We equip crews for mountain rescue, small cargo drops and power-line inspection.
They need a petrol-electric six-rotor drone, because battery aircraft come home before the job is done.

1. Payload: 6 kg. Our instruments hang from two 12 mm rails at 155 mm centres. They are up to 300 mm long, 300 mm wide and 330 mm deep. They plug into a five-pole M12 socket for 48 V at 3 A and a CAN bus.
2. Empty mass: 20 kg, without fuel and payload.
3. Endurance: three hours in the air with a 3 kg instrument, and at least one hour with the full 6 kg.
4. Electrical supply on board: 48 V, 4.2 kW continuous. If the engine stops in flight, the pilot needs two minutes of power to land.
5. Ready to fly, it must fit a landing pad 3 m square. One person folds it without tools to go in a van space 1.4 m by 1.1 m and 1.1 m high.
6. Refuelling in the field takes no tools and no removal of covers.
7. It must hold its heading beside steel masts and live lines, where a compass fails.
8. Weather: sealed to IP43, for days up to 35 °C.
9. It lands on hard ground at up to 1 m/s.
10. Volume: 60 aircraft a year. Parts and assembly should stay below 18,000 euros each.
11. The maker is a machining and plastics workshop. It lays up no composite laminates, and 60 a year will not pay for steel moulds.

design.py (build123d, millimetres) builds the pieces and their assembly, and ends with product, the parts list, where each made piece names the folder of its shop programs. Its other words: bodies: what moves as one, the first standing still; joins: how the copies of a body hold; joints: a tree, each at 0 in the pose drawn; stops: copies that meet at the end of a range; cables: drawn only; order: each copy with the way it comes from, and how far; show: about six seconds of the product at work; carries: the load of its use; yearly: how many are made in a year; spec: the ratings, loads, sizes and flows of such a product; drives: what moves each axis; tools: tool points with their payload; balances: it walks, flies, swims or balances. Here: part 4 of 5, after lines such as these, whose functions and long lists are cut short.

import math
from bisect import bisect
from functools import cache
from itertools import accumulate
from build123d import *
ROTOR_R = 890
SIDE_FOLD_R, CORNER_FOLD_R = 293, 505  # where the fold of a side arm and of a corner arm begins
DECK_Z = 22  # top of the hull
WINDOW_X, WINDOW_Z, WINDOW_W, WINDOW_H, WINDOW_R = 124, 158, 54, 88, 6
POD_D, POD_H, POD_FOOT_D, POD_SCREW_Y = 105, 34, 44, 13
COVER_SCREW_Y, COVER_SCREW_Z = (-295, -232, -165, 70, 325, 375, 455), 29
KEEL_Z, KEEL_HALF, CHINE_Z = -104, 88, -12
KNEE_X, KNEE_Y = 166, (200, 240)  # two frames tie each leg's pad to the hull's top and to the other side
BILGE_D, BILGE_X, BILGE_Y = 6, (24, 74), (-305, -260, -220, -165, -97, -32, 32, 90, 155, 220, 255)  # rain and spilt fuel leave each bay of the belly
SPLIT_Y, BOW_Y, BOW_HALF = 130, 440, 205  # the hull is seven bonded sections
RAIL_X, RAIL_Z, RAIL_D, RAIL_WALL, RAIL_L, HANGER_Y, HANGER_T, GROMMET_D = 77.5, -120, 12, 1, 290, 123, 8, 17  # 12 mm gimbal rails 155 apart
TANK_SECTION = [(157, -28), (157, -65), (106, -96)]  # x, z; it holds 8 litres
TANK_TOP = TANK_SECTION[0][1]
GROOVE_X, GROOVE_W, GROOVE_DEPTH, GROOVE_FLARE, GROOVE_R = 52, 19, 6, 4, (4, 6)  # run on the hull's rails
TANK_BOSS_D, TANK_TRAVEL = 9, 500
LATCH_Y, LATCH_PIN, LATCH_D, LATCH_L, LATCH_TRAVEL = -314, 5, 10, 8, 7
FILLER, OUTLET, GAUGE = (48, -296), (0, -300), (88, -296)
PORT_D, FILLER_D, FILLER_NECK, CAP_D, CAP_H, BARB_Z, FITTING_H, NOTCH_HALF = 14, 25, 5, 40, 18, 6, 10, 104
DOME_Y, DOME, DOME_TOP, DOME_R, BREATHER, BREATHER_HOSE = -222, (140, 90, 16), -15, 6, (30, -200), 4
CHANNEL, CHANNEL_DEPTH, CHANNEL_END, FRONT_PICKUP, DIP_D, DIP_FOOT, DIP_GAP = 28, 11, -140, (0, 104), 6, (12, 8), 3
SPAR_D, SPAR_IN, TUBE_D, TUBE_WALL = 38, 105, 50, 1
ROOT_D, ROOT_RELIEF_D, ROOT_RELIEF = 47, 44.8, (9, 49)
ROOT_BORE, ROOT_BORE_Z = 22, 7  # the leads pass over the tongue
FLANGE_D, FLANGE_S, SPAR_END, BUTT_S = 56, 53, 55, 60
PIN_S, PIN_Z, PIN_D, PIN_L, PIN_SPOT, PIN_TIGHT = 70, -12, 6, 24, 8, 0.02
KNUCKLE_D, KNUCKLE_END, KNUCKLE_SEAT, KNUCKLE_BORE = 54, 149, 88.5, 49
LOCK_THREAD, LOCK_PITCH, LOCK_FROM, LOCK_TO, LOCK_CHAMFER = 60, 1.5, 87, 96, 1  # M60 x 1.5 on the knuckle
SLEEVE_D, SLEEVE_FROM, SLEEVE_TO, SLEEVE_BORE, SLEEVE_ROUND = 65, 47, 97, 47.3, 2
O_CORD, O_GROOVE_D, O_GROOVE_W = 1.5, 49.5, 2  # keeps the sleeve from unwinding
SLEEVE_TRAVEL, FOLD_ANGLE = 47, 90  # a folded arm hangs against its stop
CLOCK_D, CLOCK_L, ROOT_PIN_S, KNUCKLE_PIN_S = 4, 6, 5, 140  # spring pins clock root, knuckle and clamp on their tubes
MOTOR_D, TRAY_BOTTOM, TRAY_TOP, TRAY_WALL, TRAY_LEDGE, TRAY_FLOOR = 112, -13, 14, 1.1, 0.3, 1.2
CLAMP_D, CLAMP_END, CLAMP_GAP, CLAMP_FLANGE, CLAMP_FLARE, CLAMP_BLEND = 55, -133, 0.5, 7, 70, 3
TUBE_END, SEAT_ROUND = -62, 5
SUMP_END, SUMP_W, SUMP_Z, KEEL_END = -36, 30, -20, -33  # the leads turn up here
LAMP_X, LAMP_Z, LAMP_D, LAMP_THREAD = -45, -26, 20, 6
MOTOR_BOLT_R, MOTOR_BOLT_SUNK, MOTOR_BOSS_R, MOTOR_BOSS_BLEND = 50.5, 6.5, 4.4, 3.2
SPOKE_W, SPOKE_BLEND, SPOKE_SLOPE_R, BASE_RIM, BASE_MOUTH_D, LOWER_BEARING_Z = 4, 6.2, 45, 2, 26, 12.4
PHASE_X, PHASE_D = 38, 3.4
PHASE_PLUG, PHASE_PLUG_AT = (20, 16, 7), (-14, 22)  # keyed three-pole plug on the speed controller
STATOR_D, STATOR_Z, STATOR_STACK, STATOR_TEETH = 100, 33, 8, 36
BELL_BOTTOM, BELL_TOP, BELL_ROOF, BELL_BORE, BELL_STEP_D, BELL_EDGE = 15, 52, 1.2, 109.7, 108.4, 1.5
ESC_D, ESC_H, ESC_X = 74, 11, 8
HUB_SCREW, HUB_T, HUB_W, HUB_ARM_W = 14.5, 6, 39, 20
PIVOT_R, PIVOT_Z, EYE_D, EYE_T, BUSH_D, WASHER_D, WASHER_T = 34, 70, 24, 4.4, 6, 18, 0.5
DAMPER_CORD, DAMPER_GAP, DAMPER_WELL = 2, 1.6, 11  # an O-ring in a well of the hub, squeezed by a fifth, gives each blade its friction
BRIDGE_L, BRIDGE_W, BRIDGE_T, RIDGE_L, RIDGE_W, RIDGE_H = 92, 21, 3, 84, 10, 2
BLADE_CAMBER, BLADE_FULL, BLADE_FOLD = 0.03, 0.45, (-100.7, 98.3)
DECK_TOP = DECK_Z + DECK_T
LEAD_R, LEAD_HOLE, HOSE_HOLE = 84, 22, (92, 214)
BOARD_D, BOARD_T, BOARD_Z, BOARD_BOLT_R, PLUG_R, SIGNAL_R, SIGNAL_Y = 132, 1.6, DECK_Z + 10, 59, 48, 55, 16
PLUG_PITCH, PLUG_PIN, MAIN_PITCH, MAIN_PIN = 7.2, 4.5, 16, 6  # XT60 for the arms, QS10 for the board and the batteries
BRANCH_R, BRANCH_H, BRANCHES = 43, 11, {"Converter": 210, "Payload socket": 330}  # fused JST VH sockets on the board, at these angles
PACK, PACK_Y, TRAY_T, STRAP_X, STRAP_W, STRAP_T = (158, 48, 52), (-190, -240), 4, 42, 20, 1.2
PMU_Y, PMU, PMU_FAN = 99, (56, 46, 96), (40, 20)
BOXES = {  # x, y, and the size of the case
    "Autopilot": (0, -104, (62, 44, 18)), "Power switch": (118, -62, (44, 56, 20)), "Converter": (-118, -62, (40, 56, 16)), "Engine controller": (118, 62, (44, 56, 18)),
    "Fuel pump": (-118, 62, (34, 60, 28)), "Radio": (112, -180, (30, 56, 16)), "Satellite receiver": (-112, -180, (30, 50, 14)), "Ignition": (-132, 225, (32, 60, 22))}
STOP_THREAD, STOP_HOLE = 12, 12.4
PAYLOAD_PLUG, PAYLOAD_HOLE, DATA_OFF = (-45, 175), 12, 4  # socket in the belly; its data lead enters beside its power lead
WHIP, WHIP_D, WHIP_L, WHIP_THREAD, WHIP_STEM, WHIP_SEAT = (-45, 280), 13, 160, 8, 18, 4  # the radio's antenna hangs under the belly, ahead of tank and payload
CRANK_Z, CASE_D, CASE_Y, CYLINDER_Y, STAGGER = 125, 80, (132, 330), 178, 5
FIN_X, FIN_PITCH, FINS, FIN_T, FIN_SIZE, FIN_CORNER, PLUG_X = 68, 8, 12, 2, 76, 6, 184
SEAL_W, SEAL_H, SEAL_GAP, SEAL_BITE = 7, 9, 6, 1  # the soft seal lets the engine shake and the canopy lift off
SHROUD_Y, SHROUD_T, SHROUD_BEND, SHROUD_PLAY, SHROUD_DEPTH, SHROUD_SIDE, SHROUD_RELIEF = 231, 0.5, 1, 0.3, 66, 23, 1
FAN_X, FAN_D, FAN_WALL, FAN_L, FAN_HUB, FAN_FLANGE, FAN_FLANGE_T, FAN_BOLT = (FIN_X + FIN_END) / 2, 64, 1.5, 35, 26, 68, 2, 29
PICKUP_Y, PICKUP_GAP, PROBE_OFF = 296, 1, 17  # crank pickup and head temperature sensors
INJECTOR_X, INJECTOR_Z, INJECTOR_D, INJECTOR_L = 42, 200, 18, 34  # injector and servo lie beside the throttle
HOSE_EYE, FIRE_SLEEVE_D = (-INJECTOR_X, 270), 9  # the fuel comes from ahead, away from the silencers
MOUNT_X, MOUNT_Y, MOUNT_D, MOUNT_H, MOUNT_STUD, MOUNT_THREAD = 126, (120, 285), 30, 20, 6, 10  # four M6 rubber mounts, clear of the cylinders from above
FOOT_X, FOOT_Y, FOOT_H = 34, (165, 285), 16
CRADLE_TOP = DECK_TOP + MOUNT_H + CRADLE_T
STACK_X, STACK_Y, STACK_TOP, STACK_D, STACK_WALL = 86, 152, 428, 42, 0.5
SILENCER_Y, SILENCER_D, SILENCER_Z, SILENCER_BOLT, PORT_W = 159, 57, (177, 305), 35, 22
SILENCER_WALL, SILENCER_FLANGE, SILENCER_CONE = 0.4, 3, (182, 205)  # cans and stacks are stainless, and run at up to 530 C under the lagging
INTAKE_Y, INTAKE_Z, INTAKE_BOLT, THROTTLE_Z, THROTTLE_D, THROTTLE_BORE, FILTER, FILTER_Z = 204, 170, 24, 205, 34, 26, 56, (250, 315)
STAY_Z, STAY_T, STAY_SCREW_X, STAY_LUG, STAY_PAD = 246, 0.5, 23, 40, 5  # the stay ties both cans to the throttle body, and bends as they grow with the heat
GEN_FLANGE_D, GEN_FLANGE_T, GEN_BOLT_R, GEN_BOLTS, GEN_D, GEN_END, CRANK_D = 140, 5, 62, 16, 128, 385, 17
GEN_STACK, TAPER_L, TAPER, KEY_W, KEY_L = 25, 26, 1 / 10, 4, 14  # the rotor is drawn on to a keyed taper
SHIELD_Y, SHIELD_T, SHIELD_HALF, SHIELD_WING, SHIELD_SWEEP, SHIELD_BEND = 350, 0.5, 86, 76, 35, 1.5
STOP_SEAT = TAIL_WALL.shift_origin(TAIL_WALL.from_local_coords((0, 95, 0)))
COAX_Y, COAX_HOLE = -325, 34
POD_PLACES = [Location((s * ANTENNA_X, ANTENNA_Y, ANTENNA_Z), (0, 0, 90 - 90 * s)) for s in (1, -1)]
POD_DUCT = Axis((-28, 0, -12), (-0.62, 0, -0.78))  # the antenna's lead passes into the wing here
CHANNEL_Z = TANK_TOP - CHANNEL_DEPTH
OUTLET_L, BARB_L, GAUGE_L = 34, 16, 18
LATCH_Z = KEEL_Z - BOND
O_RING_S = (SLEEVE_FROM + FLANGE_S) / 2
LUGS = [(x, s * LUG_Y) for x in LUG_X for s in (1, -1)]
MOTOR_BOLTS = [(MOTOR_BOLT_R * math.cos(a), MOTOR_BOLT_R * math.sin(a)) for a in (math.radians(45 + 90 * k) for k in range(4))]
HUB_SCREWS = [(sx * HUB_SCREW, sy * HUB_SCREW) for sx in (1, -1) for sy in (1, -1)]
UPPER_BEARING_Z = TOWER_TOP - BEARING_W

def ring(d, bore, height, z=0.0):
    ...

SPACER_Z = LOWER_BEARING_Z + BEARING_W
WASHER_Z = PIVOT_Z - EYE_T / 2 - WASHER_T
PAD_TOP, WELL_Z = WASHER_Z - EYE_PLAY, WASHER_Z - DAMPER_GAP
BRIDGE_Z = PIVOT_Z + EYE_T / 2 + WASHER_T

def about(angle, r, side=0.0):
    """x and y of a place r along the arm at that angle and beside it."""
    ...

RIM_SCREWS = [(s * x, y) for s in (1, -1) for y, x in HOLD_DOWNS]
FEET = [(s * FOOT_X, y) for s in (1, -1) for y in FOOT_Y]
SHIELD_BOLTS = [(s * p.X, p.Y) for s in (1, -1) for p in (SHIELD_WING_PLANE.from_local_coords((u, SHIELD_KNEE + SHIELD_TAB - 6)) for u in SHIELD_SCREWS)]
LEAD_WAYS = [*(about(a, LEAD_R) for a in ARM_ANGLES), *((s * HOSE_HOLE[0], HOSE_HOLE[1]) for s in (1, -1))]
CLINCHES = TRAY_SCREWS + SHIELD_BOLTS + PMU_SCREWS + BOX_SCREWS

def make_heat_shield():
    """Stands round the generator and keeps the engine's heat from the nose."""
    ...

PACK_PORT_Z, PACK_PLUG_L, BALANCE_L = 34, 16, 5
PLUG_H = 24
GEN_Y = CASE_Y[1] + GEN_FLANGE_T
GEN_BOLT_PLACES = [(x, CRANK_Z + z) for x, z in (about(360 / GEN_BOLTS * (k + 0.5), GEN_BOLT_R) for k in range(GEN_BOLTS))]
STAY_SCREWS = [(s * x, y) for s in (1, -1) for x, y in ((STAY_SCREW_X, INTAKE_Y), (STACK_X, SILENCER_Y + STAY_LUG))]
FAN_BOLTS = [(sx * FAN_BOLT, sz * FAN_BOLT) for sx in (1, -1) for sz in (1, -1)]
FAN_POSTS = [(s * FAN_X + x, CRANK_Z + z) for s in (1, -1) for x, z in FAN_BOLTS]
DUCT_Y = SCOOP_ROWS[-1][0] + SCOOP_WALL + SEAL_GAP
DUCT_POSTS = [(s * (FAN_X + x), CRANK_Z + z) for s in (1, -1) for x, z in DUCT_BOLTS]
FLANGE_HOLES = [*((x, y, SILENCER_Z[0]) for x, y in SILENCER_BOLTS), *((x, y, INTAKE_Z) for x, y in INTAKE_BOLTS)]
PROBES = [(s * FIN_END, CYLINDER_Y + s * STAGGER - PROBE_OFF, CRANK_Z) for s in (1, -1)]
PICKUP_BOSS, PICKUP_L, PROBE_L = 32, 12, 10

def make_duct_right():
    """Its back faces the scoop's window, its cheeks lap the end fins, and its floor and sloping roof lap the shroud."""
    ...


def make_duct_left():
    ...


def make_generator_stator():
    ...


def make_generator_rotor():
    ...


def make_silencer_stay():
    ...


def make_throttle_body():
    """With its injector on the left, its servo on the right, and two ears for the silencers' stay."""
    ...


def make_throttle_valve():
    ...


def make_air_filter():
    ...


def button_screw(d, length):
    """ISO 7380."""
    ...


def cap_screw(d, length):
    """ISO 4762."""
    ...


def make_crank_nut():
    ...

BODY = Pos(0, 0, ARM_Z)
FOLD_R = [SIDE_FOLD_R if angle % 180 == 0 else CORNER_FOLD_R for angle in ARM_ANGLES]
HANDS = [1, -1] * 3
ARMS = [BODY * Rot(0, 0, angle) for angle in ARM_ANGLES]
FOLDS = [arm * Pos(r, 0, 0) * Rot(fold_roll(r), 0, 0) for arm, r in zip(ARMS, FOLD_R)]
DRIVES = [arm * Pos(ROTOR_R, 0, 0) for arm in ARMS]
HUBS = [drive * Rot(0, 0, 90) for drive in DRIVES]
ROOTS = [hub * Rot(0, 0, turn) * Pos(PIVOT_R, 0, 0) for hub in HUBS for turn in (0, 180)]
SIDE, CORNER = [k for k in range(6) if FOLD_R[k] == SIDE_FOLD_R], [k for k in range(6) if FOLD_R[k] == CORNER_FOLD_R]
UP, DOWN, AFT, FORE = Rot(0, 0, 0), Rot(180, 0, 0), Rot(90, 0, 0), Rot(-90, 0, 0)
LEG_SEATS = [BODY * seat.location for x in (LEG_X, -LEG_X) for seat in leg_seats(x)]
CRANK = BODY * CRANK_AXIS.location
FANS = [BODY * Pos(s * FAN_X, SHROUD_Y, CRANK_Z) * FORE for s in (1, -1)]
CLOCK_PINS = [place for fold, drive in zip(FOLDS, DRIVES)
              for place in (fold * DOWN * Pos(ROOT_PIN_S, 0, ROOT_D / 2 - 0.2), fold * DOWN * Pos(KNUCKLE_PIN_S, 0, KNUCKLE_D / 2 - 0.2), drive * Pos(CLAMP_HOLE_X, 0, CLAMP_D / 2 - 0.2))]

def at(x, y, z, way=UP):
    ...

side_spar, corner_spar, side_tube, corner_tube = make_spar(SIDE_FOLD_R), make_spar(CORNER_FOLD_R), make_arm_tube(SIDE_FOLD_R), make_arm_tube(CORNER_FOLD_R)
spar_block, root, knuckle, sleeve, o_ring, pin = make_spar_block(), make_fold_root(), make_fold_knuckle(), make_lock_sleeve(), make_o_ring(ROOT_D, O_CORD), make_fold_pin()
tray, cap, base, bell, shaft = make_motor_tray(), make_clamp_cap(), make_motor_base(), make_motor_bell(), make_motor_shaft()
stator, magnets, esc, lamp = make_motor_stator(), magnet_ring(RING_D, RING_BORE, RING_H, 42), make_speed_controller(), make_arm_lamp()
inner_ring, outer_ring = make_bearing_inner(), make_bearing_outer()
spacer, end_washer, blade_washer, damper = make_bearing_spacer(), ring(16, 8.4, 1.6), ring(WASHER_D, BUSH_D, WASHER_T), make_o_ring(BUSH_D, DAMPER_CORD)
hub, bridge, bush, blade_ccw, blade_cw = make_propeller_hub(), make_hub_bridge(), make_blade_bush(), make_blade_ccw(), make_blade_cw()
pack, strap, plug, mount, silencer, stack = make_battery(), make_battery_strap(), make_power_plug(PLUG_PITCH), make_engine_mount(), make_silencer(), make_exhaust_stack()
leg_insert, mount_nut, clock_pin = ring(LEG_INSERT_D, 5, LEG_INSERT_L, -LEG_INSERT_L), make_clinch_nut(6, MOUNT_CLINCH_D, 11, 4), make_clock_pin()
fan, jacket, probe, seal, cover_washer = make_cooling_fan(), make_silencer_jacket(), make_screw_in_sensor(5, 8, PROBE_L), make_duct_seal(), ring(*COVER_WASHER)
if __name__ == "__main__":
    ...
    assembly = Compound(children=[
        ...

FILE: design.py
        *[place * Pos(x, y, SHROUD_T + FAN_FLANGE_T) * button_screw(3, 8) for place in FANS for x, y in FAN_BOLTS],  # Fan screw
        BODY * make_duct_right(),  # Duct right-1
        BODY * make_duct_left(),  # Duct left-1
        *[at(s * WINDOW_X, DUCT_Y, WINDOW_Z, AFT) * seal for s in (1, -1)],  # Duct seal
        *[at(x, DUCT_Y, z, AFT) * button_screw(3, 8) for x, z in DUCT_POSTS],  # Duct screw
        CRANK * make_generator_stator(),  # Generator stator-1
        CRANK * make_generator_rotor(),  # Generator rotor-1
        CRANK * Pos(0, 0, GEN_END) * ring(20, 10.5, 2),  # Crank washer-1
        CRANK * Pos(0, 0, GEN_END + 2) * make_crank_nut(),  # Crank nut-1
        *[at(x, CASE_Y[1], z, AFT) * cap_screw(4, 10) for x, z in GEN_BOLT_PLACES],  # Generator screw
        *[at(s * STACK_X, 0, 0) * silencer for s in (1, -1)],  # Silencer
        *[at(s * STACK_X, 0, 0) * jacket for s in (1, -1)],  # Silencer jacket
        *[at(s * STACK_X, STACK_Y, SILENCER_Z[1], Rot(0, -90, 0)) * stack for s in (1, -1)],  # Exhaust stack
        at(0, INTAKE_Y, 0) * make_throttle_body(),  # Throttle body-1
        at(0, INTAKE_Y, THROTTLE_Z) * make_throttle_valve(),  # Throttle valve-1
        *[at(x, y, z + (SILENCER_FLANGE if x else 4)) * cap_screw(5, 12) for x, y, z in FLANGE_HOLES],  # Flange screw
        at(0, INTAKE_Y, STAY_Z) * make_silencer_stay(),  # Silencer stay-1
        *[at(x, y, STAY_Z + STAY_T) * button_screw(4, 6) for x, y in STAY_SCREWS],  # Stay screw
        at(0, INTAKE_Y, 0) * make_air_filter(),  # Air filter-1
        BODY * make_heat_shield(),  # Heat shield-1
        *[at(x, y, DECK_TOP + SHIELD_T) * button_screw(3, 4) for x, y in SHIELD_BOLTS],  # Shield screw
        *[ARMS[k] * Pos(SPAR_IN, 0, 0) * side_spar for k in SIDE],  # Side spar
        *[ARMS[k] * Pos(SPAR_IN, 0, 0) * corner_spar for k in CORNER],  # Corner spar
        *[fold * root for fold in FOLDS],  # Fold root
        *[fold * knuckle for fold in FOLDS],  # Fold knuckle
        *[fold * Pos(PIN_S, -PIN_L / 2, PIN_Z) * FORE * pin for fold in FOLDS],  # Fold pin
        *[fold * sleeve for fold in FOLDS],  # Lock sleeve
        *[fold * Pos(O_RING_S, 0, 0) * Rot(0, 90, 0) * o_ring for fold in FOLDS],  # Sleeve ring
        *[ARMS[k] * Pos(SIDE_FOLD_R + KNUCKLE_SEAT, 0, 0) * side_tube for k in SIDE],  # Side tube
        *[ARMS[k] * Pos(CORNER_FOLD_R + KNUCKLE_SEAT, 0, 0) * corner_tube for k in CORNER],  # Corner tube
        *[place * clock_pin for place in CLOCK_PINS],  # Clock pin
        *[drive * tray for drive in DRIVES],  # Motor tray
        *[drive * cap for drive in DRIVES],  # Clamp cap
        *[drive * Pos(x, y, CLAMP_FLANGE) * cap_screw(4, 16) for drive in DRIVES for x, y in LUGS],  # Clamp screw
        *[drive * Pos(ESC_X, 0, TRAY_BOTTOM + TRAY_FLOOR) * esc for drive in DRIVES],  # Speed controller
        *[drive * Pos(LAMP_X, 0, LAMP_Z) * lamp for drive in DRIVES],  # Arm lamp
        *[drive * base for drive in DRIVES],  # Motor base
        *[drive * Pos(x, y, TRAY_BOTTOM + MOTOR_BOLT_SUNK) * DOWN * cap_screw(3, 20) for drive in DRIVES for x, y in MOTOR_BOLTS],  # Motor screw
        *[drive * stator for drive in DRIVES],  # Motor stator
        *[drive * Pos(0, 0, z) * outer_ring for drive in DRIVES for z in (LOWER_BEARING_Z, UPPER_BEARING_Z)],  # Bearing outer
        *[drive * Pos(0, 0, z) * inner_ring for drive in DRIVES for z in (LOWER_BEARING_Z, UPPER_BEARING_Z)],  # Bearing inner
        *[drive * Pos(0, 0, SPACER_Z) * spacer for drive in DRIVES],  # Bearing spacer
        *[drive * bell for drive in DRIVES],  # Motor bell
        *[drive * Pos(0, 0, STATOR_Z) * magnets for drive in DRIVES],  # Magnet ring
        *[drive * shaft for drive in DRIVES],  # Motor shaft
        *[drive * Pos(0, 0, LOWER_BEARING_Z - 1.6) * end_washer for drive in DRIVES],  # Shaft washer
        *[drive * Pos(0, 0, LOWER_BEARING_Z - 1.6) * DOWN * button_screw(8, 12) for drive in DRIVES],  # Shaft screw
        *[place * hub for place in HUBS],  # Propeller hub
        *[place * Pos(x, y, BELL_TOP + HUB_T) * button_screw(4, 12) for place in HUBS for x, y in HUB_SCREWS],  # Hub screw
        *[place * Pos(0, 0, WELL_Z) * bush for place in ROOTS],  # Blade bush
        *[place * Pos(0, 0, WELL_Z + DAMPER_GAP / 2) * damper for place in ROOTS],  # Blade damper
        *[place * Pos(0, 0, z) * blade_washer for place in ROOTS for z in (WASHER_Z, BRIDGE_Z - WASHER_T)],  # Blade washer
        *[place * Pos(0, 0, PIVOT_Z) * blade_ccw for k, place in enumerate(ROOTS) if HANDS[k // 2] > 0],  # Blade CCW
        *[place * Pos(0, 0, PIVOT_Z) * blade_cw for k, place in enumerate(ROOTS) if HANDS[k // 2] < 0],  # Blade CW
        *[place * Pos(0, 0, BRIDGE_Z) * bridge for place in HUBS],  # Hub bridge
        *[place * Pos(0, 0, BRIDGE_Z + BRIDGE_T + RIDGE_H) * button_screw(4, 25) for place in ROOTS],  # Pivot bolt
    ])


# ================================================================ product
ROTOR_SPEED = 3200 * 6  # degrees a second at full throttle: 105 N and 4.1 N m a rotor; 32 kg hover at 2260 rpm and 2 N m
FIELD_NAMES = ("right", "front right", "front left", "left", "rear left", "rear right")
RED, GLOSS, SATIN, ANODISED, GREY = "#e60a05 paint", "#121212 paint", "#262626 paint", "#262626 anodised aluminium", "#4a4a4a plastic"


def made(name, material, finish, **more):
    return name, {"folder": name.lower().replace(" ", "_"), "material": material, "finish": finish, **more}


def bought(name, what, finish=None, grams=None, **more):
    return name, {"bought": what, **({"finish": finish} if finish else {}), **({"grams": grams} if grams else {}), **more}


def thread(male, d, pitch, start, end):
    return {"male": male, "d": d, "pitch": pitch, "from": list(start), "to": list(end)}


def carbon(d, length):
    return round(math.pi * (d - TUBE_WALL) * TUBE_WALL * length * 0.00155)


def copies(name, count, first=1):
    return [f"{name}-{k}" for k in range(first, first + count)]


def of(name, k, each=1):
    """The copies of a piece that belong to arm k."""
    return copies(name, each, k * each + 1)


def spot(place, *point):
    return [round(v, 2) for v in (place * Pos(*point)).position]


def way(place, *direction):
    return [round(v, 4) for v in (place * Pos(*direction)).position - place.position]


def by_length(name, k):
    return f"Side {name}-{SIDE.index(k) + 1}" if k in SIDE else f"Corner {name}-{CORNER.index(k) + 1}"


def blade_copy(b):
    return f"Blade {'CCW' if HANDS[b // 2] > 0 else 'CW'}-{b // 4 * 2 + b % 2 + 1}"


AL, AL7, STAINLESS = "aluminium 6061-T6", "aluminium 7075-T6", "stainless steel 304"
HULLS = [*(f"Hull {part} {side}" for part in ("front", "side", "rear") for side in ("right", "left")), "Hull bow"]
HULL_OF_ARM = [f"Hull {name}-1" for name in ("side right", "front right", "front left", "side left", "rear left", "rear right")]
MOTOR, ENGINE, THROTTLE = "frameless outrunner motor 10008, 100 rpm/V, 48 V, 2000 W", "two-stroke opposed twin engine 80 cc, 5.8 kW at 7500 rpm", "throttle body 26 mm with injector and 12 V servo"
GENERATOR, LATCH = "frameless starter motor and generator 4.4 kW, 50 V at 7500 rpm, class H for air to 80 C", "spring index plunger 5 mm"
PIECES = dict([
    *(made(name, "PA12", GLOSS) for name in HULLS),
    made("Canopy", "ASA", RED, inside=SATIN), made("Nose", "ASA", RED, inside=SATIN),
    *(made(name, "PA12", RED) for name in ("Scoop right", "Scoop left", "Hatch rim", "Tail cone right", "Tail cone left", "Tail wing", "Antenna pod")),
    made("Leg hoop", "aluminium 6063-T6", GLOSS), made("Leg socket", "PA12", GLOSS),
    made("Tank", "PA6", "#303030 plastic"), made("Tank fascia", "PA12", "#303030 paint"), made("Tank handle", "PA12", GLOSS), made("Battery tray", "PA12", "black plastic"),
    made("Rain baffle", "PA12", "black plastic"),
    made("Main deck", AL, ANODISED), made("Lower deck", AL, ANODISED), made("Engine cradle", AL7, ANODISED), made("Heat shield", "aluminium 5052-H32", "#3a3a3e paint"),
    *(made(name, "aluminium 5052-H32", ANODISED) for name in ("Shroud right", "Shroud left", "Duct right", "Duct left")),
    made("Spar block", "aluminium 6063-T6", "aluminium"), made("Exhaust stack", STAINLESS, SATIN), made("Silencer stay", STAINLESS, SATIN), made("Power board", "FR4", "green"),
    made("Fold root", AL7, ANODISED), made("Fold knuckle", AL7, ANODISED, threads=[thread(True, LOCK_THREAD, LOCK_PITCH, (LOCK_FROM, 0, 0), (LOCK_TO, 0, 0))]),
    made("Lock sleeve", AL, ANODISED, threads=[thread(False, LOCK_THREAD, LOCK_PITCH, (SLEEVE_TO, 0, 0), (LOCK_FROM, 0, 0))]), made("Bearing spacer", AL, "aluminium"),
    *(made(name, AL, ANODISED) for name in ("Motor tray", "Clamp cap", "Motor base", "Propeller hub", "Hub bridge")), made("Motor bell", AL, "#303030 anodised aluminium"),
    made("Motor shaft", "stainless steel 303", "blackened steel"), made("Blade bush", "stainless steel 303", "stainless steel"),
    *(bought(f"Blade {hand}", f"carbon folding propeller blade 32 x 11 inch {hand}, from a balanced pair", "#55555c plastic", 44, material="carbon fibre") for hand in ("CCW", "CW")),
    *(bought(name, f"carbon tube {d} x {TUBE_WALL} x {length}, cut and cross-drilled", GLOSS, carbon(d, length), material="carbon fibre") for name, d, length in (
        ("Side spar", SPAR_D, SIDE_FOLD_R + SPAR_END - SPAR_IN), ("Corner spar", SPAR_D, CORNER_FOLD_R + SPAR_END - SPAR_IN),
        ("Side tube", TUBE_D, ROTOR_R + TUBE_END - SIDE_FOLD_R - KNUCKLE_SEAT), ("Corner tube", TUBE_D, ROTOR_R + TUBE_END - CORNER_FOLD_R - KNUCKLE_SEAT))),
    bought("Payload rail", f"carbon tube {RAIL_D} x {RAIL_WALL} x {RAIL_L}", GLOSS, carbon(RAIL_D, RAIL_L), material="carbon fibre"),
    bought("Motor stator", MOTOR, "copper", 225), bought("Magnet ring", MOTOR, "steel", 105),
    bought("Bearing outer", "BEARING 6901"), bought("Bearing inner", "BEARING 6901"),
    bought("Blade washer", "PTFE thrust washer 6 x 18 x 0.5", "black plastic", 0.3, material="PTFE"),
    bought("Speed controller", "potted sensorless speed controller 14S, 60 A, CAN, with keyed plugs and 12 V lamp output", "black plastic", 66),
    bought("Arm lamp", "LED navigation lamp 12 V 1 W, M6 stem", "white plastic", 6, threads=[thread(True, LAMP_THREAD, 1, (0, 0, 0), (0, 0, SUMP_Z - LAMP_Z))]),
    bought("Antenna", "multi-band satellite antenna 3 to 5 V", GREY, 95, threads=[thread(False, 4, 0.7, (0, s * POD_SCREW_Y, 0), (0, s * POD_SCREW_Y, 9)) for s in (1, -1)]),
    bought("Engine", ENGINE, "#2c2c2e paint", 1800, material="aluminium A356", threads=[*(thread(False, 6, 1, (x, y, CRADLE_TOP), (x, y, CRADLE_TOP + FOOT_H - 1)) for x, y in FEET),
           *(thread(False, 5, 0.8, (x, y, z), (x, y, z - 10)) for x, y, z in FLANGE_HOLES),
           *(thread(False, 3, 0.5, (x, DUCT_Y + SHROUD_T, z), (x, DUCT_Y + SHROUD_T + 9, z)) for x, z in DUCT_POSTS),
           *(thread(False, 3, 0.5, (x, SHROUD_Y, z), (x, SHROUD_Y - 9, z)) for x, z in FAN_POSTS), *(thread(False, 5, 0.8, (x, y, z), (x - math.copysign(9, x), y, z)) for x, y, z in PROBES),
           thread(False, 8, 1, (PICKUP_BOSS, PICKUP_Y, CRANK_Z), (CRANK_D / 2, PICKUP_Y, CRANK_Z))]),

    bought("Crank key", f"parallel key DIN 6885 B {KEY_W} x {KEY_W} x {KEY_L}", "steel", 2, material="steel C45"),
    bought("Crank pickup", "Hall crank position sensor 5 V, M8 x 1", "stainless steel", 10, threads=[thread(True, 8, 1, (0, 0, 0), (0, 0, CRANK_D / 2 + PICKUP_GAP - PICKUP_BOSS))]),
    bought("Head sensor", "screw-in temperature sensor Pt1000, M5, to 300 C", "stainless steel", 4, threads=[thread(True, 5, 0.8, (0, 0, 0), (0, 0, -8))]),
    bought("Cooling fan", f"ducted fan {FAN_D} mm 48 V 80 W with its driver, 0.055 m3/s at 650 Pa, for air to 120 C", "black plastic", 75),
    bought("Duct seal", f"self-adhesive D-profile seal {SEAL_W} x {SEAL_H} of EPDM foam, 0.3 m", "black rubber", 4, material="foam"),
    bought("Silencer jacket", "wrap-on exhaust jacket of 3 mm silica felt with tie wires, to 750 C", "black fabric", 24, material="felt"),
    bought("Crankshaft", ENGINE, "steel", 180, material="steel", threads=[thread(True, 10, 1.5, (0, 0, GEN_END - 2), (0, 0, GEN_END + 16))]),
    bought("Generator stator", GENERATOR, "blackened steel", 930, threads=[thread(False, 4, 0.7, (x, z - CRANK_Z, GEN_Y), (x, z - CRANK_Z, GEN_Y + 6)) for x, z in GEN_BOLT_PLACES]),
    bought("Generator rotor", GENERATOR, "blackened steel", 475),
    bought("Silencer", "stainless canister silencer for 40 cc, to 800 C, with self-locking stay lug", SATIN, 140, material=STAINLESS,
           threads=[thread(False, 4, 0.7, (0, SILENCER_Y + STAY_LUG, STAY_Z), (0, SILENCER_Y + STAY_LUG, STAY_Z - STAY_PAD))]),
    bought("Air filter", "foam air filter with rubber neck 34 mm", GREY, 45, material="rubber NBR"),
    bought("Throttle body", THROTTLE, SATIN, 130, threads=[thread(False, 4, 0.7, (s * STAY_SCREW_X, 0, STAY_Z), (s * STAY_SCREW_X, 0, STAY_Z - STAY_PAD)) for s in (1, -1)]),
    bought("Throttle valve", THROTTLE, "brass", 10),
    bought("Engine mount", "fail-safe rubber cup mount 30 x 20, 110 N/mm, snubbed at 2 mm, M6 x 6 stud and M6 inside", "black rubber", 26, material="rubber NR",
           threads=[thread(True, 6, 1, (0, 0, 0), (0, 0, -MOUNT_STUD)), thread(False, 6, 1, (0, 0, MOUNT_H), (0, 0, MOUNT_H - MOUNT_THREAD))]),
    bought("Battery", "lithium polymer pack 6S 22.2 V 5000 mAh 30C, 60C burst, with 300 A protection board that only warns in flight, thermistor, QS10 and balance plugs", "blue plastic", 720),
    bought("Battery strap", "hook-and-loop strap 20 mm", "black fabric", 7, material="fabric", flexible=True),
    bought("Power manager", "sealed power management unit 48 V 4.2 kW, IP65: rectifier, starter drive, cell balancer and fused fan outputs, with heat sink and fan", "aluminium", 380),
    bought("Autopilot", "autopilot 5 V with two supply inputs, three damped inertial units and two barometers", "black plastic", 60),
    bought("Power switch", "solid-state main switch 60 V 250 A with precharge, shunt and 150 A fuse at its battery input, 100 A fuse at its generator input, and 5 V 3 A output", "red plastic", 90),
    bought("Converter", "DC converter 48 V to 12 V 15 A and 5 V 5 A, each output current-limited", "aluminium", 60), bought("Engine controller", "engine control unit 12 V", "black plastic", 50),
    bought("Fuel pump", "fuel pump 12 V 3 bar with filter and regulator", "black plastic", 85), bought("Radio", "control and telemetry radio 5 V 1 W", "black plastic", 35),
    bought("Radio antenna", "half-wave whip antenna 868 MHz with M8 stem and coaxial lead", "black plastic", 14, threads=[thread(True, WHIP_THREAD, 1.25, (0, 0, 0), (0, 0, WHIP_STEM))]),
    bought("Antenna nut", "ISO4035 M8", "stainless steel"), bought("Cover washer", "wide nylon washer ISO 7093 M4", "black plastic", 0.1, material="PA6"),
    bought("Satellite receiver", "two-antenna satellite receiver 5 V", "black plastic", 25), bought("Ignition", "potted twin capacitor ignition 12 V with sealed plugs", "black paint", 110),
    bought("Arm plug", "XT60 plug and board socket 60 A", "yellow plastic", 7), bought("Main plug", "QS10 plug and board socket 180 A, 250 A peak", "black plastic", 32),
    bought("Stop button", "sealed latching push button 12 mm, 24 V 2 A", "red plastic", 5, threads=[thread(True, STOP_THREAD, 1, (0, 0, 0), (0, 0, -12))]),
    bought("Button nut", "panel nut M12 x 1", "steel", 1, material="brass C360", threads=[thread(False, STOP_THREAD, 1, (0, 0, 0), (0, 0, -2.5))]),
    bought("Payload socket", "panel socket M12, 5 poles, 60 V 4 A", "black plastic", 9, material="PA6"),
    bought("Filler cap", "spin-weld filler neck with screw cap", "black plastic", 16, material="PA6"),  # the cap unscrews from the neck
    bought("Tank vent", "spin-weld float vent with pressure and vacuum relief and hose coupling", "black plastic", 7, material="PA6"),
    bought("Fuel pickup", "spin-weld fuel outlet with dry-break hose coupling, second inlet, and screw-in dip tube with self-closing foot", "white plastic", 17, material="PA6"),
    bought("Front pickup", "spin-weld fuel outlet with barb and screw-in dip tube with self-closing foot", "white plastic", 8, material="PA6"),
    bought("Level sensor", "spin-weld 5 V dip probe for fuel level with keyed plug", "black plastic", 14, material="PA6"),
    bought("Latch body", LATCH, "stainless steel", 12, material="stainless steel 303"), bought("Latch pin", LATCH, "black plastic", 7),
    bought("Tank boss", "spin-weld boss with blind brass insert M4", "black plastic", 2, material="PA6", threads=[thread(False, 4, 0.7, (0, 0, 1), (0, 0, -12))]),
    bought("Rail grommet", "rubber grommet 12 x 17 x 8", "black rubber", 2, material="rubber EPDM"), bought("Deck grommet", "rubber grommet 17 x 22 x 1.5", "black rubber", 1.3, material="rubber NBR"),
    bought("Fold pin", f"hardened dowel pin ISO 8734 {PIN_D} x {PIN_L}", "stainless steel", 5.3, material="stainless steel 420"),
    bought("Sleeve ring", f"ORING {ROOT_D}x{O_CORD}"), bought("Standoff", "STANDOFF M3x10"), bought("Clinch nut", "CLINCH M3"),
    bought("Clock pin", f"spring pin ISO 8752 {CLOCK_D} x {CLOCK_L}", "blackened steel", 0.4, material="stainless spring steel 301"), bought("Mount nut", "CLINCH M6"),
    bought("Blade damper", f"ORING {BUSH_D}x{DAMPER_CORD}"), bought("Shaft washer", "ISO7089 M8"), bought("Crank washer", "ISO7089 M10"), bought("Crank nut", "ISO7040 M10"),
    *(bought(name, "INSERT M4x6") for name in ("Cover insert", "Deck insert")), bought("Leg insert", "INSERT M5x10"),
    *(bought(name, f"ISO7380 {size}", "stainless steel") for name, size in (("Hub screw", "M4x12"), ("Pivot bolt", "M4x25"), ("Shaft screw", "M8x12"), ("Block screw", "M3x6"), ("Board screw", "M3x6"),
      ("Tray screw", "M3x6"), ("Unit screw", "M3x6"), ("Spar screw", "M3x6"), ("Fan screw", "M3x8"), ("Shield screw", "M3x4"), ("Deck screw", "M4x8"), ("Engine screw", "M6x25"),
      ("Stay screw", "M4x6"))),
    *(bought(name, f"ISO7380 {size}", "blackened steel") for name, size in (("Cover screw", "M4x8"), ("Antenna screw", "M4x10"), ("Leg screw", "M5x16"), ("Handle screw", "M4x20"), ("Cradle screw", "M6x20"),
      ("Duct screw", "M3x8"))),
    bought("Clamp screw", "ISO4762 M4x16", "blackened steel"), bought("Motor screw", "ISO4762 M3x20", "blackened steel"),
    bought("Generator screw", "ISO4762 M4x10", "stainless steel"), bought("Flange screw", "ISO4762 M5x12", "blackened steel"),
])

# ---------------------------------------------------------------- what moves, and what holds
TANK_FITTINGS = ["Filler cap-1", "Fuel pickup-1", "Front pickup-1", "Tank vent-1", "Level sensor-1"]
TANK_COPIES = ["Tank-1", "Tank fascia-1", "Tank handle-1", *TANK_FITTINGS, *copies("Tank boss", 4), *copies("Handle screw", 4)]
bodies = {"frame": [f"{name}-1" for name in HULLS], "tank": TANK_COPIES, "latch": ["Latch pin-1"], "throttle": ["Throttle valve-1"],
          "crank": ["Crankshaft-1", "Crank key-1", "Generator rotor-1", "Crank washer-1", "Crank nut-1"]}
joints = [
    {"name": "crank", "type": "hinge", "on": "frame", "moves": "crank", "at": spot(CRANK, 0, 0, GEN_Y - 20), "axis": [0, 1, 0]},
    {"name": "throttle", "type": "hinge", "on": "frame", "moves": "throttle", "at": spot(BODY, 0, INTAKE_Y, THROTTLE_Z), "axis": [1, 0, 0], "range": [0, 75]},
    {"name": "latch", "type": "slide", "on": "frame", "moves": "latch", "at": spot(BODY, GROOVE_X, LATCH_Y, LATCH_Z), "axis": [0, 0, -1], "range": [0, LATCH_TRAVEL],
     "holds_by": ["Latch body-1", "Latch pin-1"]},
    {"name": "tank", "type": "slide", "on": "frame", "moves": "tank", "at": spot(BODY, 0, -100, TANK_SECTION[1][1]), "axis": [0, -1, 0], "range": [0, TANK_TRAVEL], "comes_out": True,
     "after": {"latch": LATCH_TRAVEL}}]
stops = [{"joint": "tank", "at": 0, "between": ["Tank fascia-1", "Hull rear right-1"]}]
# The generator turns the crank only to start it; in flight the engine turns it and the generator is the load
drives = [{"joint": "crank", "by": ["Generator stator-1", "Generator rotor-1"], "rated": 6, "peak": 10, "speed": 7500 * 6},
          {"joint": "throttle", "by": ["Throttle body-1", "Throttle valve-1"], "rated": 0.3, "peak": 0.8, "speed": 400}]
# "weld" on the tank is spin welding. The inserts' "press" is heat setting, and the filter's is a rubber neck under a clip
# Only the socket of each pair on the board is soldered: its plug belongs to the leads and pulls out
joins = [
    *([f"Hull {part} right-1", f"Hull {part} left-1", "glue"] for part in ("front", "side", "rear")),
    *([f"Hull side {side}-1", f"Hull {part} {side}-1", "glue"] for part in ("front", "rear") for side in ("right", "left")),
    *(["Hull bow-1", f"Hull front {side}-1", "glue"] for side in ("right", "left")),
    *([name, "Canopy-1", "glue"] for name in ("Scoop right-1", "Scoop left-1", "Hatch rim-1", "Rain baffle-1")), ["Tail cone left-1", "Tail cone right-1", "glue"],
    *([name, "Tail wing-1", "glue"] for name in ("Tail cone right-1", "Tail cone left-1", *copies("Antenna pod", 2))),
    *([f"Leg socket-{k + 1}", f"Leg hoop-{k // 2 + 1}", "glue"] for k in range(4)),
    *(pair for k in range(4) for pair in ([f"Rail grommet-{k + 1}", f"Hull side {('right', 'left')[k // 2]}-1", "snap"], [f"Payload rail-{k // 2 + 1}", f"Rail grommet-{k + 1}", "glue"])),
    *([name, "Tank-1", "weld"] for name in TANK_FITTINGS + copies("Tank boss", 4)),
    ["Payload socket-1", "Hull front left-1", "glue"], ["Latch body-1", "Hull rear right-1", "glue"],
    *([name, "Main deck-1", "press"] for name in copies("Standoff", 6) + copies("Clinch nut", len(CLINCHES)) + copies("Mount nut", 4)),
    *([name, "Main deck-1", "snap"] for name in copies("Deck grommet", len(LEAD_WAYS))),
    *([name, "Power board-1", "solder"] for name in copies("Arm plug", 6) + ["Main plug-1"]),
    *([strap, held, "tie"] for strap in copies("Battery strap", 2) for held in (*copies("Battery", 2), "Battery tray-1")),
    *([f"Exhaust stack-{k}", f"Silencer-{k}", "weld"] for k in (1, 2)), *([f"Silencer jacket-{k}", f"Silencer-{k}", "tie"] for k in (1, 2)),
    ["Duct seal-1", "Duct right-1", "glue"], ["Duct seal-2", "Duct left-1", "glue"],
    ["Air filter-1", "Throttle body-1", "press"]]


def hull_at(x, y):
    return "Hull bow-1" if y > BOW_Y else f"Hull {'front' if y > SPLIT_Y else 'rear' if y < -SPLIT_Y else 'side'} {'right' if x > 0 else 'left'}-1"


joins += [[f"Deck insert-{k + 1}", hull_at(*place), "press"] for k, place in enumerate(RIM_SCREWS)]
joins += [[f"Cover insert-{2 * k + j + 1}", hull_at(1 - 2 * j, y), "press"] for k, y in enumerate(COVER_SCREW_Y) for j in (0, 1)]
joins += [[name, hull_at(seat.position.X, seat.position.Y), "press"] for k, seat in enumerate(LEG_SEATS) for name in of("Leg insert", k, 4)]
for k, name in enumerate(FIELD_NAMES):
    n, unlocked = k + 1, 360 * SLEEVE_TRAVEL / LOCK_PITCH
    bodies[f"sleeve {n}"] = [f"Lock sleeve-{n}", f"Sleeve ring-{n}"]
    bodies[f"arm {n}"] = [by_length("tube", k), *(c for piece, each in (("Fold knuckle", 1), ("Fold pin", 1), ("Motor tray", 1), ("Clamp cap", 1), ("Clamp screw", 4), ("Speed controller", 1),
                          ("Arm lamp", 1), ("Motor base", 1), ("Motor screw", 4), ("Motor stator", 1), ("Bearing outer", 2)) for c in of(piece, k, each)), *of("Clock pin", k, 3)[1:]]
    bodies[f"rotor {n}"] = [c for piece, each in (("Motor bell", 1), ("Magnet ring", 1), ("Motor shaft", 1), ("Bearing inner", 2), ("Bearing spacer", 1), ("Shaft washer", 1), ("Shaft screw", 1),
                            ("Propeller hub", 1), ("Hub screw", 4), ("Blade bush", 2), ("Blade damper", 2), ("Blade washer", 4), ("Hub bridge", 1), ("Pivot bolt", 2)) for c in of(piece, k, each)]
    # The sleeve leaves its thread after seven turns and slides the rest of the way
    # The sleeve holds the fold when straight; folded, the arm's weight keeps it on its stop. A side arm's blades are turned in first
    stowed = {f"blade {n}a": 90 * HANDS[k], f"blade {n}b": -90 * HANDS[k]} if k in SIDE else {}
    joints += [
        {"name": f"sleeve {n}", "type": "screw", "on": "frame", "moves": f"sleeve {n}", "at": spot(FOLDS[k], LOCK_TO, 0, 0), "axis": way(FOLDS[k], -1, 0, 0), "pitch": LOCK_PITCH,
         "range": [0, unlocked], "comes_out": True},
        {"name": f"fold {n}", "type": "hinge", "on": "frame", "moves": f"arm {n}", "at": spot(FOLDS[k], PIN_S, 0, PIN_Z), "axis": way(FOLDS[k], 0, 1, 0), "range": [0, FOLD_ANGLE],
         "after": {f"sleeve {n}": unlocked, **stowed}, "holds_by": [f"Lock sleeve-{n}", f"Fold knuckle-{n}"]},
        {"name": f"rotor {n}", "type": "hinge", "on": f"arm {n}", "moves": f"rotor {n}", "at": spot(DRIVES[k], 0, 0, STATOR_Z), "axis": [0, 0, HANDS[k]]}]
    stops += [{"joint": f"fold {n}", "at": end, "between": [f"Fold knuckle-{n}", f"Fold root-{n}"]} for end in (0, FOLD_ANGLE)]
    drives.append({"joint": f"rotor {n}", "by": [f"Motor stator-{n}", f"Magnet ring-{n}"], "rated": 2.4, "peak": 4.6, "speed": ROTOR_SPEED})
    joins += [[by_length("spar", k), other, "glue"] for other in (f"Spar block-{n}", HULL_OF_ARM[k], f"Fold root-{n}")]
    joins += [[pin, f"{fitting}-{n}", "press"] for pin, fitting in zip(of("Clock pin", k, 3), ("Fold root", "Fold knuckle", "Clamp cap"))]
    joins += [[by_length("tube", k), f"Fold knuckle-{n}", "glue"], [by_length("tube", k), f"Motor tray-{n}", "clamp"], [by_length("tube", k), f"Clamp cap-{n}", "clamp"],
              [f"Fold pin-{n}", f"Fold knuckle-{n}", "press"], [f"Speed controller-{n}", f"Motor tray-{n}", "glue"], [f"Motor stator-{n}", f"Motor base-{n}", "glue"],
              [f"Magnet ring-{n}", f"Motor bell-{n}", "glue"],
              [f"Motor shaft-{n}", f"Motor bell-{n}", "press"], *([c, f"Motor base-{n}", "press"] for c in of("Bearing outer", k, 2)),
              *([c, f"Motor shaft-{n}", "press"] for c in of("Bearing inner", k, 2))]
    for b in (2 * k, 2 * k + 1):
        blade = f"blade {n}{'ab'[b % 2]}"
        bodies[blade] = [blade_copy(b)]
        joints.append({"name": blade, "type": "hinge", "on": f"rotor {n}", "moves": blade, "at": spot(ROOTS[b], 0, 0, PIVOT_Z), "axis": [0, 0, HANDS[k]], "range": list(BLADE_FOLD),
                       "holds_by": [f"Blade washer-{2 * b + 1}", blade_copy(b)]})
        stops += [{"joint": blade, "at": end, "between": [blade_copy(b), f"Propeller hub-{n}"]} for end in BLADE_FOLD]

# ---------------------------------------------------------------- cables
PLUS, MINUS, SIGNAL, PHASE, HOSE = "red rubber", "black rubber", "grey rubber", "blue rubber", "yellow rubber"
SLACK_PITCH, SLACK_SWING = 38, 18


def course(body, place, d, *corners):
    """Points with their directions along a polyline whose corners are rounded to a little over three diameters."""
    corners = [Vector(corner) for corner in corners]
    ways = [(b - a).normalized() for a, b in zip(corners, corners[1:])]
    points = [(corners[0], ways[0])]
    for corner, before, after in zip(corners[1:], ways, ways[1:]):
        reach = 3.4 * d * math.tan(math.radians(before.get_angle(after)) / 2)
        points += [(corner - before * reach, before), (corner + after * reach, after)]
    return [[body, spot(place, *point), way(place, *heading)] for point, heading in (*points, (corners[-1], ways[-1]))]


def lead(d, finish, *corners, body="frame", place=BODY):
    return {"d": d, "finish": finish, "through": course(body, place, d, *corners)}


def port(name, column, row):
    """One of the six sockets on top of a cased unit."""
    x, y, (width, length, height) = BOXES[name]
    return x + column * width / 4, y + row * length / 3.5, DECK_TOP + height + 2


def tank_lead(d, finish, start, *corners):
    """From a fitting on the tank, in a loop that lets it be drawn back for filling; it is uncoupled by hand before the tank comes out."""
    points = course("frame", BODY, d, start, *corners)
    return {"d": d, "finish": finish, "through": [["tank", *points[0][1:]], *points[1:]]}


def hop(d, finish, start, z, end, *between):
    """A lead that rises from one socket, runs level at z and comes down on another."""
    return lead(d, finish, start, *((x, y, z) for x, y in (start[:2], *between, end[:2])), end)


def arm_lead(k, d, finish, start, down, side, z):
    """From the power board through deck, spar, fold and tube to the speed controller. It snakes in the tube, and the fold draws on that slack."""
    top, fold = BOARD_Z + 44, FOLD_R[k] + KNUCKLE_END
    inner = course("frame", ARMS[k], d, start, (*start[:2], top), (down, side, top), (down, side, z), (FOLD_R[k] + SPAR_END, side, z))
    slack = [(fold + SLACK_PITCH * (j - 0.5), 2 * side, SLACK_SWING * (-1) ** j) for j in range(4)]
    outer = course(f"arm {k + 1}", ARMS[k], d, (fold - KNUCKLE_END + KNUCKLE_SEAT, 2 * side, z), (fold - 1.25 * SLACK_PITCH, 2 * side, z), *slack, (fold + 3.25 * SLACK_PITCH, 2 * side, -5),
                   (ROTOR_R + ESC_X - ESC_D / 2, 2 * side, -5))
    return {"d": d, "finish": finish, "through": inner + outer}


BOARD_TOP, PACK_END, PACK_Z, ESC_TOP = BOARD_Z + BOARD_T, PACK[0] / 2 + PACK_PLUG_L, DECK_TOP + TRAY_T + PACK_PORT_Z, TRAY_BOTTOM + TRAY_FLOOR + ESC_H
PLUG_TOP, SIGNAL_TOP, PMU_SIDE, PMU_FRONT = BOARD_TOP + PLUG_H, BOARD_TOP + 5, PMU[0] / 2, PMU_Y + PMU[1] / 2
BUS_SOCKET = about(240, SIGNAL_R, -SIGNAL_Y)  # the autopilot's bus enters the power board here
POLE_Z, FITTING_Z, UNDER_Z, BESIDE_X = (PACK_Z + MAIN_PITCH / 2, PACK_Z - MAIN_PITCH / 2), TANK_TOP + BARB_Z, TANK_TOP + 4, KNEE_X - 4
HOLE_X, HOLE_Y = HOSE_HOLE
ECU_X, ECU_FRONT = BOXES["Engine controller"][0], BOXES["Engine controller"][1] + BOXES["Engine controller"][2][1] / 2
INJECTOR_END, BRANCH = INTAKE_Y + INJECTOR_L, {name: (*about(angle, BRANCH_R), BOARD_TOP + BRANCH_H) for name, angle in BRANCHES.items()}
BATTERY_LEAD, VENT_CREST, OVER_CRADLE = 7.5, DECK_Z - 6, CRADLE_TOP + 7

# 48 V nominal, 84 A steady: generator (6 N m at 7500 rpm, less 11 % of losses: 4.2 kW), three phases, Power manager (rectifier, starter drive), Power switch (100 A fuse).
# 150 A: two Batteries in series, QS10 plugs and 16 mm2 leads, Power switch (shunt, 150 A fuse). They float on the bus, ahead of the switch, and both give and take.
# The throttle holds the bus at 49.8 V, 4.15 V a cell, and their charge at 10 A at most. When the rotors shed their load the Batteries take the 84 A for 0.1 s, at 52.5 V,
# and above 51.5 V the spark is cut. With a failed engine they give 2.7 minutes of hover at 32 kg. Their small leads carry only cell taps, thermistor and 0.3 A of balancing.
# 48 V bus: Power switch (the Stop button opens it and stops the ignition), Main plug, Power board, a 40 A fuse and an Arm plug for each arm, Speed controllers, three phases, Motor stators.
# The rotors take 69 A in hover. Each Speed controller limits its input to 37 A, also when the bus has sagged to 42 V: 230 A with the branches, 84 from the generator
# and 146 from the Batteries. The Autopilot reads the shunt and holds them to 150 A.
# 48 V branches of the Power board, on 0.75 mm2: Converter (7 A fuse), Payload socket (4 A fuse).
# 48 V, 3.4 A: Power manager (fused), both Cooling fans, governed by the heads' temperatures.
# 12 V, 15 A: Converter, Engine controller, and from it Ignition, Fuel pump, the Throttle body's servo and injector.
# 5 V from the Engine controller: Crank pickup, which times spark and injection, both Head sensors, Level sensor.
# 12 V, 0.1 A: each Speed controller, its Arm lamp.
# 5 V, 5 A: Converter, Autopilot and from it the Radio; Converter, Satellite receiver, which feeds both Antennas through their coaxial leads.
# 5 V, 3 A: Power switch, the Autopilot's second input. The Radio has a coaxial lead to the Radio antenna.
# CAN: Autopilot, Power board, Speed controllers (sensorless, no brakes); Autopilot, Engine controller, Power manager, Power switch (battery current).
# The Payload socket's five poles: 48 V and minus from the Power board; CAN high, CAN low and signal ground from a port of the Autopilot that the rotors do not share.
cables = [
    *(lead(5, PHASE, (GEN_FLANGE_D / 2 - 0.5, GEN_Y + 3, CRANK_Z + 7 * k), (90, GEN_Y + 3, CRANK_Z + 7 * k), (90, 300, CRANK_Z + 7 * k), (17 - 6 * k, 250 + 5 * k, 78), (17 - 6 * k, PMU_FRONT, 78))
      for k in (-1, 0, 1)),
    *(lead(6, finish, (PMU_SIDE, y, 76), (x + 9 * s, y, 76), (x + 9 * s, 20, 76), (x, -4, 76), (x, port("Power switch", s, 1)[1], 76), port("Power switch", s, 1))
      for finish, s, y in ((PLUS, 1, PMU_Y + 4), (MINUS, -1, PMU_Y - 8)) for x in [port("Power switch", s, 1)[0]]),
    *(lead(BATTERY_LEAD, finish, (PACK_END, y, z), (x, y, z), *((*p, PACK_Z + 16) for p in (*between, port("Power switch", s, -1)[:2])), port("Power switch", s, -1))
      for finish, s, x, y, z, between in ((PLUS, -1, 126, PACK_Y[0], POLE_Z[0], [(118, -140)]), (MINUS, 1, 136, PACK_Y[1], POLE_Z[1], [(136, -170)]))),
    lead(BATTERY_LEAD, PLUS, (PACK_END, PACK_Y[0], POLE_Z[1]), (PACK_END + 26, PACK_Y[0], POLE_Z[1]), (PACK_END + 26, PACK_Y[1], POLE_Z[0]), (PACK_END, PACK_Y[1], POLE_Z[0])),
    *(lead(4, SIGNAL, (-PACK[0] / 2 - BALANCE_L, y, PACK_Z), (-98 - 2 * out, y, PACK_Z), (-98 - 2 * out, -150, PACK_Z + 6), (-70 - out, -90, 94), (-70 - out, PMU_Y + out - 19, 94),
           (-48, PMU_Y + out - 19, 84), (-PMU_SIDE, PMU_Y + out - 19, 84)) for y, out in zip(PACK_Y, (0, 6))),
    *(hop(8, finish, port("Power switch", s, 0), 98 + 6 * s, (0, s * MAIN_PITCH / 2, PLUG_TOP)) for finish, s in ((PLUS, 1), (MINUS, -1))),
    lead(3, SIGNAL, (140, -50, 34), (154, -50, 34), (154, 50, 34), (140, 50, 34)),
    *(lead(3, MINUS, (s * PMU_SIDE, PMU_Y + 17, OVER_CRADLE + 13), (s * 62, PMU_Y + 17, OVER_CRADLE + 13), (s * 62, 160, OVER_CRADLE + 13), (s * FAN_X, 200, 72), (s * FAN_X, SHROUD_Y + FAN_L - 6, 72),
           (s * FAN_X, SHROUD_Y + FAN_L - 6, CRANK_Z - FAN_D / 2 - FAN_WALL)) for s in (1, -1)),
    hop(4, MINUS, BRANCH["Converter"], 66, port("Converter", 1, 0)),
    lead(3, MINUS, (96, -84, 34), (80, -84, 34), (52, -112, 34), (BOXES["Autopilot"][2][0] / 2, -112, 34)),
    hop(3, MINUS, port("Converter", 1, -1), 62, port("Autopilot", -1, 1)),
    hop(4, MINUS, port("Converter", 1, 1), 86, port("Engine controller", -1, -1), (-60, 40), (60, 40)),
    hop(3, SIGNAL, port("Autopilot", -1, 0), 72, (*BUS_SOCKET, SIGNAL_TOP)),
    hop(3, SIGNAL, port("Autopilot", 1, -1), 59, port("Radio", -1, 1), (80, -140)),
    hop(3, SIGNAL, port("Autopilot", -1, -1), 59, port("Satellite receiver", 1, 1), (-80, -140)),
    *(hop(2, finish, port("Converter", column, -1), 57, port("Satellite receiver", column, 1)) for finish, column in ((PLUS, -0.8), (MINUS, -1.2))),
    hop(3, SIGNAL, port("Autopilot", 1, 1), 62, port("Engine controller", 1, -1), (66, -90), (92, -40), (118, -10)),
    lead(3, SIGNAL, port("Engine controller", -1, 1), (107, 78, 60), (60, 84, 60), (PMU_SIDE, 84, 60)),
    hop(3, SIGNAL, port("Engine controller", -1, 0), 82, port("Fuel pump", 1, 0), (60, 48), (-60, 48)),
    hop(3, SIGNAL, port("Engine controller", 1, 1), OVER_CRADLE + 6, port("Ignition", 1, -1), (110, 134), (-110, 134)),
    *(lead(3, SIGNAL, (ECU_X - 22, 62 + 3 * s, 36), (70 + 2 * s, 62 + 3 * s, 36), (46 + 2 * s, 135, OVER_CRADLE), (48 + 2 * s, 200, OVER_CRADLE), (INJECTOR_X + 2 + 2 * s, 248, OVER_CRADLE + 4), *rise,
           (s * INJECTOR_X, INJECTOR_END - 6, INJECTOR_Z - INJECTOR_D / 2))
      for s, rise in ((1, [(INJECTOR_X + 4, 248, INJECTOR_Z - 20)]), (-1, [(INJECTOR_X, 252, INJECTOR_Z - 34), (-INJECTOR_X, 248, INJECTOR_Z - 28)]))),
    lead(3, SIGNAL, (ECU_X - 22, 74, 36), (76, 74, 36), (56, 130, OVER_CRADLE - 2), (58, 200, OVER_CRADLE), (58, PICKUP_Y, OVER_CRADLE), (58, PICKUP_Y, CRANK_Z), (PICKUP_BOSS + PICKUP_L, PICKUP_Y, CRANK_Z)),
    *(lead(2.5, SIGNAL, (x + s * PROBE_L, y, z), (x + s * 22, y, z), (x + s * 22, y, OVER_CRADLE), *between, (end, ECU_FRONT + 10, 36), (end, ECU_FRONT, 36))
      for (x, y, z), s, end, between in zip(PROBES, (1, -1), (ECU_X + 18, ECU_X - 18), ([(156, 108, 40)], [(-120, 128, OVER_CRADLE + 2), (84, 128, OVER_CRADLE + 2)]))),
    tank_lead(3, SIGNAL, (GAUGE[0], GAUGE[1] + GAUGE_L, FITTING_Z), (GAUGE[0], -215, UNDER_Z), (112, -215, UNDER_Z), (112, -300, UNDER_Z), (BESIDE_X, -300, UNDER_Z),
              (BESIDE_X, 150, UNDER_Z), (HOLE_X + 4, HOLE_Y - 2, UNDER_Z), (HOLE_X + 4, HOLE_Y - 2, 36), (84, 110, 32), (84, 84, 32), (ECU_X - 22, 84, 32)),
    lead(4, MINUS, BRANCH["Payload socket"], (*BRANCH["Payload socket"][:2], 84), (70, 24, 84), (78, 110, 36), (HOLE_X - 4, HOLE_Y - 2, 38), (HOLE_X - 4, HOLE_Y - 2, -44), (*PAYLOAD_PLUG, -60),
         (*PAYLOAD_PLUG, KEEL_Z + 12)),
    lead(3, SIGNAL, port("Autopilot", 1, 0), (*port("Autopilot", 1, 0)[:2], 55), (72, -104, 55), (72, 20, 50), (88, 84, 44), (96, 130, 35), (HOLE_X, HOLE_Y - 5, 44), (HOLE_X, HOLE_Y - 5, -54),
         *((PAYLOAD_PLUG[0] + DATA_OFF, PAYLOAD_PLUG[1], z) for z in (-68, KEEL_Z + 12))),
    lead(2.5, MINUS, port("Radio", 1, 1), (*port("Radio", 1, 1)[:2], 55), (146, -110, 32), (160, -60, 30), (160, 150, 30), (HOLE_X, HOLE_Y + 4, 36), (HOLE_X, HOLE_Y + 4, -40), (*WHIP, -66),
         (*WHIP, KEEL_Z + WHIP_STEM)),
    *(lead(5, MINUS, *start, (s * (PLUG_X - 8), 228, 78), (s * (PLUG_X - 8), CYLINDER_Y + s * STAGGER, 78), (s * (PLUG_X - 8), CYLINDER_Y + s * STAGGER, CRANK_Z - 8.5))
      for s, start in ((1, [port("Ignition", 1, 1), (*port("Ignition", 1, 1)[:2], 68), (-110, 308, 68), (-20, 308, 72), (110, 308, 68)]), (-1, [port("Ignition", -1, 1), (*port("Ignition", -1, 1)[:2], 78)]))),
    lead(6, HOSE, (0, FRONT_PICKUP[1] - BARB_L, CHANNEL_Z + BARB_Z), (0, CHANNEL_END + 12, CHANNEL_Z + BARB_Z), (0, DOME_Y + DOME[1] / 2 + 4, DOME_TOP + 4.5), (0, DOME_Y - DOME[1] / 2 + 4, DOME_TOP + 4.5),
         (0, OUTLET[1] + BARB_L + 8, FITTING_Z), (0, OUTLET[1] + BARB_L, FITTING_Z), body="tank"),
    # the vent's hose rises ahead of the tank to 44 above its roof, so that it cannot siphon, and then leaves by a hole of the bilge
    tank_lead(BREATHER_HOSE, HOSE, (BREATHER[0] + BARB_L, BREATHER[1], DOME_TOP + BARB_Z), (76, BREATHER[1], DOME_TOP + BARB_Z), (124, -270, UNDER_Z + 4), (BESIDE_X - 8, -262, UNDER_Z), (BESIDE_X - 8, 146, UNDER_Z),
              (52, 176, UNDER_Z), (52, 196, VENT_CREST), (52, BILGE_Y[-1], VENT_CREST), (BILGE_X[1], BILGE_Y[-1], -60), (BILGE_X[1], BILGE_Y[-1], KEEL_Z - 12)),
    tank_lead(6, HOSE, (OUTLET[0] - OUTLET_L, OUTLET[1], FITTING_Z), (82 - BESIDE_X, OUTLET[1], UNDER_Z), (82 - BESIDE_X, -190, UNDER_Z), (41 - BESIDE_X, -190, UNDER_Z), (41 - BESIDE_X, -300, UNDER_Z),
              (-BESIDE_X, -300, UNDER_Z), (-BESIDE_X, 150, UNDER_Z), (-HOLE_X, HOLE_Y, UNDER_Z), (-HOLE_X, HOLE_Y, 44), (-HOLE_X, 170, 34), (-104, 120, 34), (-104, 92, 34)),
    # the 3 bar hose wears a fire sleeve, passes under the left cylinder and stays 50 from the silencer's lagging
    lead(FIRE_SLEEVE_D, "black fabric", port("Fuel pump", 1, 1), (*port("Fuel pump", 1, 1)[:2], 94), (-54, 110, 82), (-54, 200, 76), (*HOSE_EYE, 76), (*HOSE_EYE, INJECTOR_Z), (-INJECTOR_X, INJECTOR_END, INJECTOR_Z)),
    lead(3, SIGNAL, tuple(STOP_SEAT.offset(-19).origin), tuple(STOP_SEAT.offset(-40).origin), (70, -170, 100), (132, -130, 34), (132, -90, 34)),
    *(lead(2.5, MINUS, start, (*start[:2], 96 + 4 * s), (8 * s, COAX_Y, 150), (8 * s, COAX_Y, 200), (60 * s, -388, 208), (130 * s, -425, 276),
           *(tuple((place * Pos(POD_DUCT.position + POD_DUCT.direction * t)).position) for t in (34, -6)), tuple((place * Pos(-18, 0, -3)).position))
      for s, place in zip((1, -1), POD_PLACES) for start in [port("Satellite receiver", s, -1 if s < 0 else 0)]),
]

for k in range(6):
    cables += [arm_lead(k, 4.5, finish, (PLUG_R, s * PLUG_PITCH / 2, PLUG_TOP), LEAD_R - 1, s * PLUG_PITCH / 2, ROOT_BORE_Z - 3) for finish, s in ((PLUS, 1), (MINUS, -1))]
    cables.append(arm_lead(k, 3, SIGNAL, (SIGNAL_R, SIGNAL_Y, SIGNAL_TOP), LEAD_R + 6, 0, ROOT_BORE_Z + 3))
    on_arm = {"body": f"arm {k + 1}", "place": DRIVES[k]}
    # the phases curl round the shaft to their plug, so that the motor lifts 40 for a finger to reach it
    cables += [lead(PHASE_D, PHASE, (PHASE_X + j * PHASE_D, 0, STATOR_Z - STATOR_STACK), (PHASE_X + j * PHASE_D, 0, ESC_TOP + 2), (PHASE_X + j * PHASE_D, y + 4 - 2 * j, ESC_TOP + 2),
                    (PHASE_PLUG_AT[0] + ESC_X + PHASE_PLUG[0] / 2, y, ESC_TOP + 3), **on_arm) for j in (-1, 0, 1) for y in [PHASE_PLUG_AT[1] + 4 * j + 2]]
    cables.append(lead(1.6, SIGNAL, (ESC_X - ESC_D / 2, 0, -9.5), (LAMP_X, 0, -9.5), (LAMP_X, 0, SUMP_Z), **on_arm))

# ---------------------------------------------------------------- order of assembly
# Every screw that goes into metal is set with thread locker. Leads and hoses are drawn in as their units are fitted.
# The hull is bonded in a jig with a mandrel in each stub. The spars go in dry while the decks still float; then the deck is screwed down, the jig holds the spars' ends,
# and epoxy is injected at the port of each block and stub. Each motor is balanced with its hub before it is fitted.
ABOVE, BELOW, AHEAD, BEHIND = [0, 0, 1], [0, 0, -1], [0, 1, 0], [0, -1, 0]


def put(names, source=None, travel=30, **more):
    return {"put": [names] if isinstance(names, str) else list(names), **({"from": source, "travel": travel} if source else {}), **more}


def group(name, steps, source, travel):
    return [{"group": name, "steps": steps}, put(f"@{name}", source, travel)]


def bearing(b):
    return [f"Bearing outer-{b}", f"Bearing inner-{b}"]


def motor_steps(k):
    n = k + 1
    bell = [put(f"Motor bell-{n}"), put(f"Motor shaft-{n}", ABOVE, 60), put(f"Magnet ring-{n}", BELOW, 50)]
    return [put(f"Motor base-{n}"), put(bearing(2 * n - 1), BELOW), put(f"Bearing spacer-{n}", ABOVE), put(bearing(2 * n), ABOVE), put(f"Motor stator-{n}", ABOVE, 40),
            *group(f"bell {n}", bell, ABOVE, 60), put(f"Shaft washer-{n}", BELOW), put(f"Shaft screw-{n}", BELOW)]  # only the bearings' drag acts on this screw


def clock_pin_step(k):
    return put(f"Clock pin-{k + 1}", way(CLOCK_PINS[k], 0, 0, 1), 15)
